**Hand-over after customer visit: wafer handling tweezers**

University and pilot-line labs still move 50.8 mm wafers one at a time between cassette, prober and microscope. They break rims and mark devices doing it. They want normally open tweezers, held like a pen in a gloved hand, that take one wafer by its edge zone.

**Wafer (SEMI M1):** 50.8 mm diameter, 0.28 mm thick, 1.3 g, rounded rim with its nose 0.14 mm above the bench. Cassette pitch is 4.76 mm.

**What they ask**
- Pick up a wafer lying flat on a bench.
- Touch the front only within 4 mm of the rim, and the back within 7 mm. The depth should not depend on the user's eye.
- Open at least 5 mm at rest, since they often work with a poor view under a microscope.
- Take no more than 3 N at the fingers to close. People do this all shift.
- Hold the wafer, level or on edge, through a jerk of three times its weight, at a normal firm squeeze of 10 N.
- Take no permanent set from a hard pinch of 60 N.
- Length 120 to 150 mm, mass under 20 g.

**Surroundings:** cleanroom air. The tips also lift wafers off a hotplate at 150 °C. The whole tool is washed ultrasonically in deionised water, isopropanol or acetone. It must shed no particles, and static charge must drain through an earthed user.

**Business:** about 10,000 a year, sold through laboratory catalogues. It is a mid-priced tool: buyers pay for good tips, but they replace a damaged one without asking for repair.

**Our means:** we have presses up to 200 t, laser cutting, milling, turning, grinding, welding, polishing and a wash line. Regular suppliers cover moulding, castings, springs, fasteners, heat treatment, plating and passivating.

---

Positions are in mm from the front of the lower jaw. Heights are from the plane where the two arms join.

**What the wafer and the hand ask for**

1. **Holding force at the jaws: 1.3 N.** Three times the wafer's weight is 0.038 N.
   - On edge, its centre hangs about 22 mm from the grip: 0.038 × 22 = 0.84 N·mm. Friction of 0.2 on two faces, at a mean radius of 1.67 mm, needs 0.84 / (2 × 0.2 × 1.67) = 1.3 N.
   - Held level, the wafer tips over the support's front edge, 1.3 mm ahead of the upper contact: 0.038 × 20.9 / 1.3 = 0.6 N.

   On edge governs.

2. **Three finger loads.** These are closing (3 N at most), a firm squeeze (10 N) and a hard pinch (60 N). The first sets the spring's thickness and the last sets the steel's strength.

**Two arms and nothing that rubs**

3. **Two leaf arms joined at the heel.** A pivot with a separate spring would rub, shed particles and hold wash liquid. One strip folded into a U saves a joint, but the lower jaw's seat must be ground, and a wheel cannot reach it with the other arm about 6 mm above. Separate arms are ground first and joined afterwards.

4. **Bare 316L stainless steel throughout.** It stands the solvents and 150 °C, conducts charge and has no coating to flake. Polymer tips would be gentler, but they need a joint at the wafer and can hold charge. Hardenable stainless makes a better spring but resists corrosion less well. Here cold work supplies the strength.

**A soft spring behind a stiff handle**

5. **Thickness varies along each arm.** The strip is 1.2 mm and stays so at the middle of the grip. The heel, spring and head are 0.8 mm, and the shank tapers to about 1 mm.
   - At 1.2 mm throughout, the spring would be (1.2/0.8)³ = 3.4 times as stiff, and closing would exceed 3 N.
   - At 0.8 mm throughout, the slender shank would bow about (1.07/0.8)³ = 2.4 times as much under the same jaw force.
   - A 2 mm strip scaled the same way gives 14 × 2/1.2 = 23 g, over the limit.

6. **Closing force: about 1.8 N, an estimate to be tested.** The finger is taken at 65.5, 7 mm behind the middle of the ridges, and the spring's root is at 115. The stress there is 1.8 × 49.5 / (9.3 × 0.8²/6) = 90 MPa.

7. **The bow sets the opening.** Each arm leaves the heel in a curve and runs level again at the head, 3.6 mm off the joint plane. The jaws rest 5.9 mm apart, so each travels about 3 mm.

8. **Ridges where the fingers go.** There are 30 cross grooves at 1 mm pitch on each outer face, 0.15 mm deep and fading out at both ends. They give gloves a hold with no added part. They run from 44 to 73 and no further, because the arms turn roughly about 100. Closing at 73 takes 1.8 × 34.5 / 27 = 2.3 N; ridges running on to 87 would invite 1.8 × 34.5 / 13 = 4.8 N.

**Getting under a wafer that lies flat**

9. **A flat paddle, stepped 3.3 mm below its head.** With the paddle flat on the bench, the shank stays about 3 mm above it. A straight jaw would put the shank itself on the bench.

10. **A bevelled lip.** It is 0.05 mm thick at the centre, under the rim's 0.14 mm nose, and rises at 18° to a seat 0.5 mm thick. The front is crowned by 0.8 mm, so the thin centre enters first. The lip is thicker towards the sides, where the round wafer also falls away.

11. **A shoulder sets the depth.** The seat ends 5.9 mm back in a square shoulder 0.35 mm high. That is more than the wafer's 0.28 mm, so the rim stops there instead of climbing the bend.

**Touching the front as little as possible**

12. **Three teeth, each 1.5 mm wide, with 1 mm slots.** A solid blade would bear across all 6.5 mm and hide the face beneath it. The outer teeth resist turning and the middle one shares the load. All three bear over the paddle, so the wafer is pinched, not bent.

13. **Rounded toes that tolerate tilt.** At first touch the upper jaw points about 3° nose-down to the paddle. A hard squeeze bows the shanks and can turn it about 5° the other way (estimate). The sole therefore rises at 10° ahead of the toe and 5° behind it, with a 2 mm radius between. The 5° behind only equals the estimate, so whether the toe bears throughout, and not the sole's rear edge, is to be tested at a hard pinch; if it does not, the sole must rise more steeply there.

14. **The upper step is deeper, 5.2 mm, and stands ahead of the lower one.** The teeth land while the heads are still over 1 mm apart. The upper riser clears the shoulder's top edge by about 0.5 mm at first touch on a wafer.

**Making 20,000 arms a year**

- **Blank** both arms from temper-rolled 1.2 mm strip. The two share one outline, with rounded corners.
- **Coin** with the head still flat. One stroke thins the spring and head, sinks the grooves and sets the bow. Thinning by a third also hardens the spring. Thickness must change gently, and spare metal needs an open gutter. I estimate 130 to 150 t, within the 200 t press, to be proved at die try-out. Milling or grinding these tapers on every arm would be slow, and thin leaves warp.
- **Trim, then step the head** in a second die. The risers lean at 80°, so the die can open, and the inner bends are 0.8 mm. Slots are wider than the 0.8 mm metal they are punched through.
- **Grind the jaws.** One profile crosses all three teeth. The paddle is ground to length, then its lip, seat and shoulder are ground from above.
- **Far-rim stop:** laser-cut from the same strip, 200 mm long and 10 mm wide. The first 30 mm lie flat and end in a shallow 165° V for the round rim. The rest is bent up at 30° as a handle, whose end stands 170 × sin 30° = 85 mm above the hotplate. The V's lower edge is deburred but kept square, as the rim's nose is only 0.14 mm up. The stop is polished, passivated and washed like the arms, and packed loose with the tweezers.
- **Bought parts:** none.

**Joining and truing**

1. Deburr and degrease both arms.
2. Lay the lower arm in a nest that locates heel and head by their edges.
3. Lower the upper arm onto it, heels flush and teeth centred over the paddle.
4. Make two spot welds, 3 and 12 mm from the heel's end. Two stop the arms swivelling, and no filler is needed.
5. Blend the weld marks and polish.
6. Set the opening by hand and true the toes against a 0.28 mm shim.
7. Wash, passivate, dry and lift a dummy wafer.

**Check against the brief**

The model below still lacks one change named here, the set-back risers, and that holds up release. The far-rim stop is a loose piece and is not modelled.

- **Flat pick-up:** missed without a stop; with the one packed with the tweezers, to be tested. A finger does not fit under a level handle, so the user tips the tool by roughly 10°. The lip still enters below the rim's nose, but a loose wafer slides ahead of the bevel and needs something to stop it: at 18 + 10 = 28° the bevel pushes with tan 28° = 0.53 of the load on it, while the bench holds 0.2 of an equal load. The low steel stop holds the far rim, at the cost of one more part, and its raised handle keeps the other hand clear of the hotplate. The user must hold that handle slightly high, so that the V's lower edge bears on the bench: if the handle's end sinks by 0.14 × 170 × cos 30° / 30 = 0.7 mm, the edge lifts to the rim's nose and the wafer can slip under.
- **Contact zone:** met. The toes bear about 3 mm in from the rim (limit 4 mm), and the paddle reaches 5.9 mm (limit 7 mm).
- **Opening:** met, 5.9 mm against at least 5 mm.
- **Cassette pitch of 4.76 mm:** partly missed. The open jaws, 6.9 mm over all, fit the 2 × 4.76 − 0.28 = 9.2 mm between the neighbouring wafers with only about 1.2 mm to spare on each side, so the user should half-close them before entry. If a wafer sits in front of the one being taken, the upper riser meets its rim at least 0.5 mm before the held wafer reaches the shoulder. Unloading from the end where the front faces are free avoids this. I accept the half-closing for the wide opening on the bench. For the rest, both risers must stand further back while the shoulder stays; how far, and how the longer teeth then clear the shoulder, has to be worked out.
- **Closing force under 3 N:** to be tested; estimate 1.8 N with the fingers at 65.5 and 2.3 N at the ridges' rear end, 73. From about 79 back, closing takes more than 3 N. The ridges therefore end short of that, which leaves the fingers 29 mm; tests must confirm the place.
- **Hold at a 10 N squeeze:** to be tested. With the fingers at 65.5, I estimate 2.4 to 3.9 N at the jaws against the 1.3 N needed. At the ridges' rear end, closing leaves 7.7 N of the squeeze instead of 8.2 N, on a shorter lever, so the low figure falls to 2.4 × 7.7 / 8.2 × 27 / 34.5 = 1.8 N. At 87 it would be 0.6 N.
- **60 N pinch without set:** to be tested. The grips meet at about 15 to 20 N, which limits the jaws to about 6 N. I estimate at most 260 MPa in the grip and 320 MPa in the spring, against expected yields of 350 and 750 MPa. Of these two, the grip has the smaller margin. The front weld also softens the heel, from about 1.5 mm behind the spring's root; the stress there is still to be worked out, and the weld must move back if the softened steel would yield.
- **Length:** met, 130 mm, within 120 to 150 mm.
- **Mass:** met, 14 g against 20 g: about 900 mm³ per arm × 0.008 g/mm³ × 2.
- **Hotplate, solvents, charge:** met by bare 316L, provided that the user's gloves let charge through. How warm the two handles get, the tweezers' and the stop's, is to be tested.
- **Particles:** to be tested. Nothing slides in the handle, but the narrow wedge where the arms part at the heel holds liquid and relies on the ultrasonic wash. So does the lap between the heels, which two spot welds leave unsealed; if residue is found there, the lap must be sealed.
- **Mid price:** not costed. Dies and hand truing are the main items.

Two trade-offs remain. Nothing limits opening, so prying the arms apart bends them. The tips cannot be replaced, so a burred tool is scrapped.

design.py (build123d, millimetres) builds the pieces and their assembly, and ends with product, the parts list, where each made piece names the folder of its shop programs. Its other words: bodies: what moves as one, the first standing still; joins: how the copies of a body hold; joints: a tree, each at 0 in the pose drawn; stops: copies that meet at the end of a range; order: each copy with the way it comes from, and how far; show: about six seconds of the product at work; teeth: the notes of a comb; stands: false if it is held, hung or bolted down; flexes: a piece that bends as the hinge; yearly: how many are made in a year; spec: the ratings, loads, sizes and flows of such a product.

FILE: design.py
"""Wafer handling tweezers: two coined stainless arms, spot welded at the heel.

Both arms have x = 0 at the paddle's lip and z = 0 on the face where the heels meet.
"""
from math import asin, degrees, radians, tan

from build123d import *


UP, DOWN = 1, -1  # the way that an arm's ridged outer face looks
LENGTH = 130
STOCK = 1.2  # the grip keeps the strip's thickness
THIN = 0.8  # heel, spring and head are coined down to this
EDGE_R = 0.3

# Plan
HEEL_W, HEAD_W, NECK_W = 10, 6.5, 3.4
HEEL_X = LENGTH - HEEL_W / 2
HEAD_X, FLARE_X, NECK_X, SPRING_X, ROOT_X = 10.5, 12.5, 15, 100, 115
FLARE_R = 3
RUN_ON = 3  # the outline runs on past the jaws, which are then cut to length
WIDTHS = [(NECK_X, NECK_W), (22, NECK_W), (33, 4), (50, 6.6), (70, 8.6),  # x, width
          (85, 8.3), (SPRING_X, 8), (112, 9), (HEEL_X, HEEL_W)]

# Bow: the set that holds the jaws open
HEAD_LIFT, SPRING_LIFT = 3.6, 0.45
BOW = [(HEAD_X, HEAD_LIFT, THIN), (20, 3.7, 1), (38, 3.6, 1.15),  # x, lift of the inner face, thickness
       (52, 3.2, STOCK), (66, 2.65, STOCK), (84, 1.55, 1.1), (SPRING_X, SPRING_LIFT, THIN), (ROOT_X, 0, THIN)]

# Grip; the lower arm's ridges match the upper arm's
GRIP_X, GROOVES, GROOVE_PITCH = 44, 30, 1  # end at 73: from about 79 back, closing takes over 3 N
GROOVE_R, GROOVE_DEPTH = 0.3, 0.15
GROOVE_FADE = 3  # the grooves run out over so many pitches at each end
GROOVE_DEPTHS = [GROOVE_DEPTH * min(i + 1, GROOVES - i, GROOVE_FADE) / GROOVE_FADE for i in range(GROOVES)]

# Both heads step down
RISER_ANGLE, BEND_R = 80, 0.8

# Paddle: takes the back of a SEMI M1 wafer, 50.8 x 0.28
WAFER_D = 50.8
PADDLE_RISER_X, PADDLE_STEP, PADDLE_T = 6.3, 3.3, 0.5
PADDLE_CROWN, PADDLE_CORNER_R = 0.8, 0.8
LIP_T, LIP_ANGLE = 0.05, 18  # bevelled from above, to pass under the rounded rim of a lying wafer
STOP_X = 5.9  # the ground seat ends in a square shoulder, 0.35 high, that stops the wafer's rim
PADDLE_Z = -HEAD_LIFT - PADDLE_STEP
LIP_Z, SEAT_Z = PADDLE_Z - THIN + LIP_T, PADDLE_Z - THIN + PADDLE_T
SEAT = [(0, LIP_Z), ((SEAT_Z - LIP_Z) / tan(radians(LIP_ANGLE)), SEAT_Z), (STOP_X, SEAT_Z)]  # x, z

# Teeth: their toes press on the wafer's front face, over the seat and within 4 of the rim
TEETH, TOOTH_W, SLOT_W, TOOTH_T = 3, 1.5, 1, 0.5
TEETH_X, TEETH_RISER_X, TEETH_STEP, SLOT_END_X = 2, 4.7, 5.2, 4.6
TOE_X, TOE_ANGLE, TOE_R = 2.5, 10, 2  # turned up and rounded, so that no edge meets the wafer
SOLE_ANGLE = 5  # rising behind the toes, which still bear when a hard squeeze bows the shanks
TEETH_Z = HEAD_LIFT + THIN - TEETH_STEP
TOE_Z = TEETH_Z - TOOTH_T
SOLE = [(TEETH_X, TOE_Z + (TOE_X - TEETH_X) * tan(radians(TOE_ANGLE))), (TOE_X, TOE_Z),  # x, z
        (STOP_X, TOE_Z + (STOP_X - TOE_X) * tan(radians(SOLE_ANGLE)))]
SLOT_YS = [(i - TEETH / 2) * (TOOTH_W + SLOT_W) for i in range(1, TEETH)]

# The two springs together bend by this angle until the toes meet the seat
SHUT = round(degrees(asin((TOE_Z - SEAT_Z) / (SPRING_X - TOE_X))), 2)

HEEL_Z = THIN - PADDLE_Z  # the heel joint's height over the paddle's underside


def side_view(side, overrun=0):
    """An arm's section along its length: heel, bow and stepped head, run on at both ends by overrun."""
    tip_x, riser_x, jaw_z, step = {UP: (TEETH_X, TEETH_RISER_X, TEETH_Z, TEETH_STEP),
                                   DOWN: (0, PADDLE_RISER_X, PADDLE_Z, PADDLE_STEP)}[side]
    front, back = tip_x - overrun, LENGTH + overrun
    lean = step / tan(radians(RISER_ANGLE))
    setback = THIN * tan(radians(RISER_ANGLE / 2))
    radii = [BEND_R, BEND_R + THIN]
    with BuildSketch(Plane.XZ) as section:
        with BuildLine():
            inner = Spline([(x, side * lift) for x, lift, _ in BOW], tangents=[(1, 0), (1, 0)])
            outer = Spline([(x, side * (lift + t)) for x, lift, t in BOW], tangents=[(1, 0), (1, 0)])
            Polyline(inner @ 1, (back, 0), (back, side * THIN), outer @ 1)
            for x, z, bends in ((riser_x, jaw_z, radii), (riser_x + setback, jaw_z - THIN, radii[::-1])):
                FilletPolyline((front, z), (x, z), (x + lean, z + step), (HEAD_X, z + step), radius=bends)
            Line((front, jaw_z), (front, jaw_z - THIN))
        make_face()
    return section.sketch


def plan_view(margin=0):
    """The outline that both arms share, grown all round by margin."""
    front, head_y = -RUN_ON - margin, HEAD_W / 2 + margin
    with BuildSketch() as outline:
        with BuildLine():
            flank = Spline([(x, w / 2 + margin) for x, w in WIDTHS], tangents=[(1, 0), (1, 0)])
            FilletPolyline((front, head_y), (HEAD_X, head_y), (FLARE_X, NECK_W / 2 + margin), flank @ 0,
                           radius=FLARE_R)
            mirror(about=Plane.XZ)
            CenterArc((HEEL_X, 0), HEEL_W / 2 + margin, -90, 180)
            Line((front, -head_y), (front, head_y))
        make_face()
    return outline.sketch


def coined_arm(side, margin=0):
    """An arm as it is coined, before its jaw is cut and ground."""
    with BuildPart() as arm:
        extrude(side_view(side, overrun=2 * RUN_ON), amount=HEEL_W, both=True)
        extrude(plan_view(margin), amount=2 * HEEL_Z, both=True, mode=Mode.INTERSECT)
        # Rounded edge, which runs on from the heel all round the outer face
        heel_arcs = arm.edges().filter_by(GeomType.CIRCLE).filter_by_position(Axis.X, HEEL_X, LENGTH + STOCK)
        fillet(heel_arcs.sort_by(lambda edge: side * edge.center().Z)[-1], EDGE_R)
        # Grooves across the grip
        bow = arm.faces().filter_by(GeomType.EXTRUSION).sort_by(lambda face: side * face.normal_at().Z)[-1]
        spots = [bow.find_intersection_points(Axis((GRIP_X + i * GROOVE_PITCH, 0, 0), (0, 0, side)))[0][0]
                 for i in range(GROOVES)]
        with BuildSketch(Plane.XZ):
            with Locations([(p.X, p.Z + side * (GROOVE_R - depth)) for p, depth in zip(spots, GROOVE_DEPTHS)]):
                Circle(GROOVE_R)
        extrude(amount=HEEL_W, both=True, mode=Mode.SUBTRACT)
    return arm.part


def make_lower_arm():
    with BuildPart() as arm:
        add(coined_arm(DOWN))
        # Crowned front
        with BuildSketch(mode=Mode.PRIVATE) as paddle:
            with BuildLine():
                crown = SagittaArc((PADDLE_CROWN, -HEAD_W / 2), (PADDLE_CROWN, HEAD_W / 2), PADDLE_CROWN)
                Polyline(crown @ 1, (HEAD_X, HEAD_W / 2), (HEAD_X, -HEAD_W / 2), crown @ 0)
            make_face()
            fillet(paddle.vertices().group_by(Axis.X)[0], PADDLE_CORNER_R)
        with BuildSketch():
            with Locations((TEETH_X - RUN_ON, 0)):
                Rectangle(2 * RUN_ON, HEEL_W)
            add(paddle.sketch, mode=Mode.SUBTRACT)
        extrude(amount=-2 * HEEL_Z, mode=Mode.SUBTRACT)
        # Lip, seat and shoulder
        with BuildSketch(Plane.XZ):
            Polygon(*SEAT, (STOP_X, 0), (0, 0), align=None)
        extrude(amount=HEAD_W, both=True, mode=Mode.SUBTRACT)
    return arm.part


def make_upper_arm():
    with BuildPart() as arm:
        add(coined_arm(UP))
        split(bisect_by=Plane.YZ.offset(TEETH_X))
        # Soles with their rounded toes
        with BuildSketch(Plane.XZ):
            with BuildLine():
                FilletPolyline(*SOLE, radius=TOE_R)
                Polyline(SOLE[-1], (STOP_X, SEAT_Z), (TEETH_X, SEAT_Z), SOLE[0])
            make_face()
        extrude(amount=HEAD_W, both=True, mode=Mode.SUBTRACT)
        # Slots between the teeth
        with BuildSketch():
            with Locations([(0, y) for y in SLOT_YS]):
                SlotOverall(2 * SLOT_END_X, SLOT_W)
        extrude(amount=TEETH_STEP, both=True, mode=Mode.SUBTRACT)
    return arm.part


if __name__ == "__main__":
    assembly = Compound(children=[
        Location((0, 0, HEEL_Z)) * make_lower_arm(),  # Lower arm-1
        Location((0, 0, HEEL_Z)) * make_upper_arm(),  # Upper arm-1
    ])

STEEL = "stainless steel 316L"  # temper-rolled strip 1.4404+C700, coined by up to 33% and not annealed
product = {
    "name": "Wafer handling tweezers",
    "yearly": 10000,
    "pieces": {
        "Lower arm": {"folder": "lower_arm", "material": STEEL, "finish": "stainless steel"},
        "Upper arm": {"folder": "upper_arm", "material": STEEL, "finish": "stainless steel"},
    },
    "bodies": {"paddle": ["Lower arm-1"], "teeth": ["Upper arm-1"]},
    # Two resistance spot welds, 3 across, 3 and 12 from the heel's end, made in a nest that lines up
    # heels and heads by their edges, and blended flush
    "joins": [["Upper arm-1", "Lower arm-1", "weld"]],
    # No pivot, and no stop at 0: both arms bend along their length, each by half of this angle
    "joints": [{"name": "pinch", "type": "hinge", "on": "paddle", "moves": "teeth", "flexes": "Upper arm-1",
                "at": [SPRING_X, 0, HEEL_Z + SPRING_LIFT + THIN / 2], "axis": [0, -1, 0], "range": [0, SHUT]}],
    "stops": [{"joint": "pinch", "at": SHUT, "between": ["Upper arm-1", "Lower arm-1"]}],
    "order": [{"put": ["Lower arm-1"]}, {"put": ["Upper arm-1"], "from": [0, 0, 1], "travel": 20}],
    "show": [{"move": {"pinch": angle}, "seconds": 1.5} for angle in (SHUT, 0, SHUT, 0)],
    "stands": False,
    "spec": {
        "size": [LENGTH, HEEL_W, None], "grams": 14, "wafer": WAFER_D, "range_c": [15, 150],
        "mates": [["Lower arm-1", "end effector 50.8", [TOE_X, 0, HEEL_Z + SEAT_Z], [0, 0, 1]],
                  ["Upper arm-1", "end effector 50.8", [TOE_X, 0, HEEL_Z + TOE_Z], [0, 0, -1]]],
        "wetted": ["Lower arm-1", "Upper arm-1"], "meets": ["deionised water", "isopropanol", "acetone"],
        "loads": [{"joint": "pinch", "newtons": 10}],  # a firm squeeze on the grips
    },
}
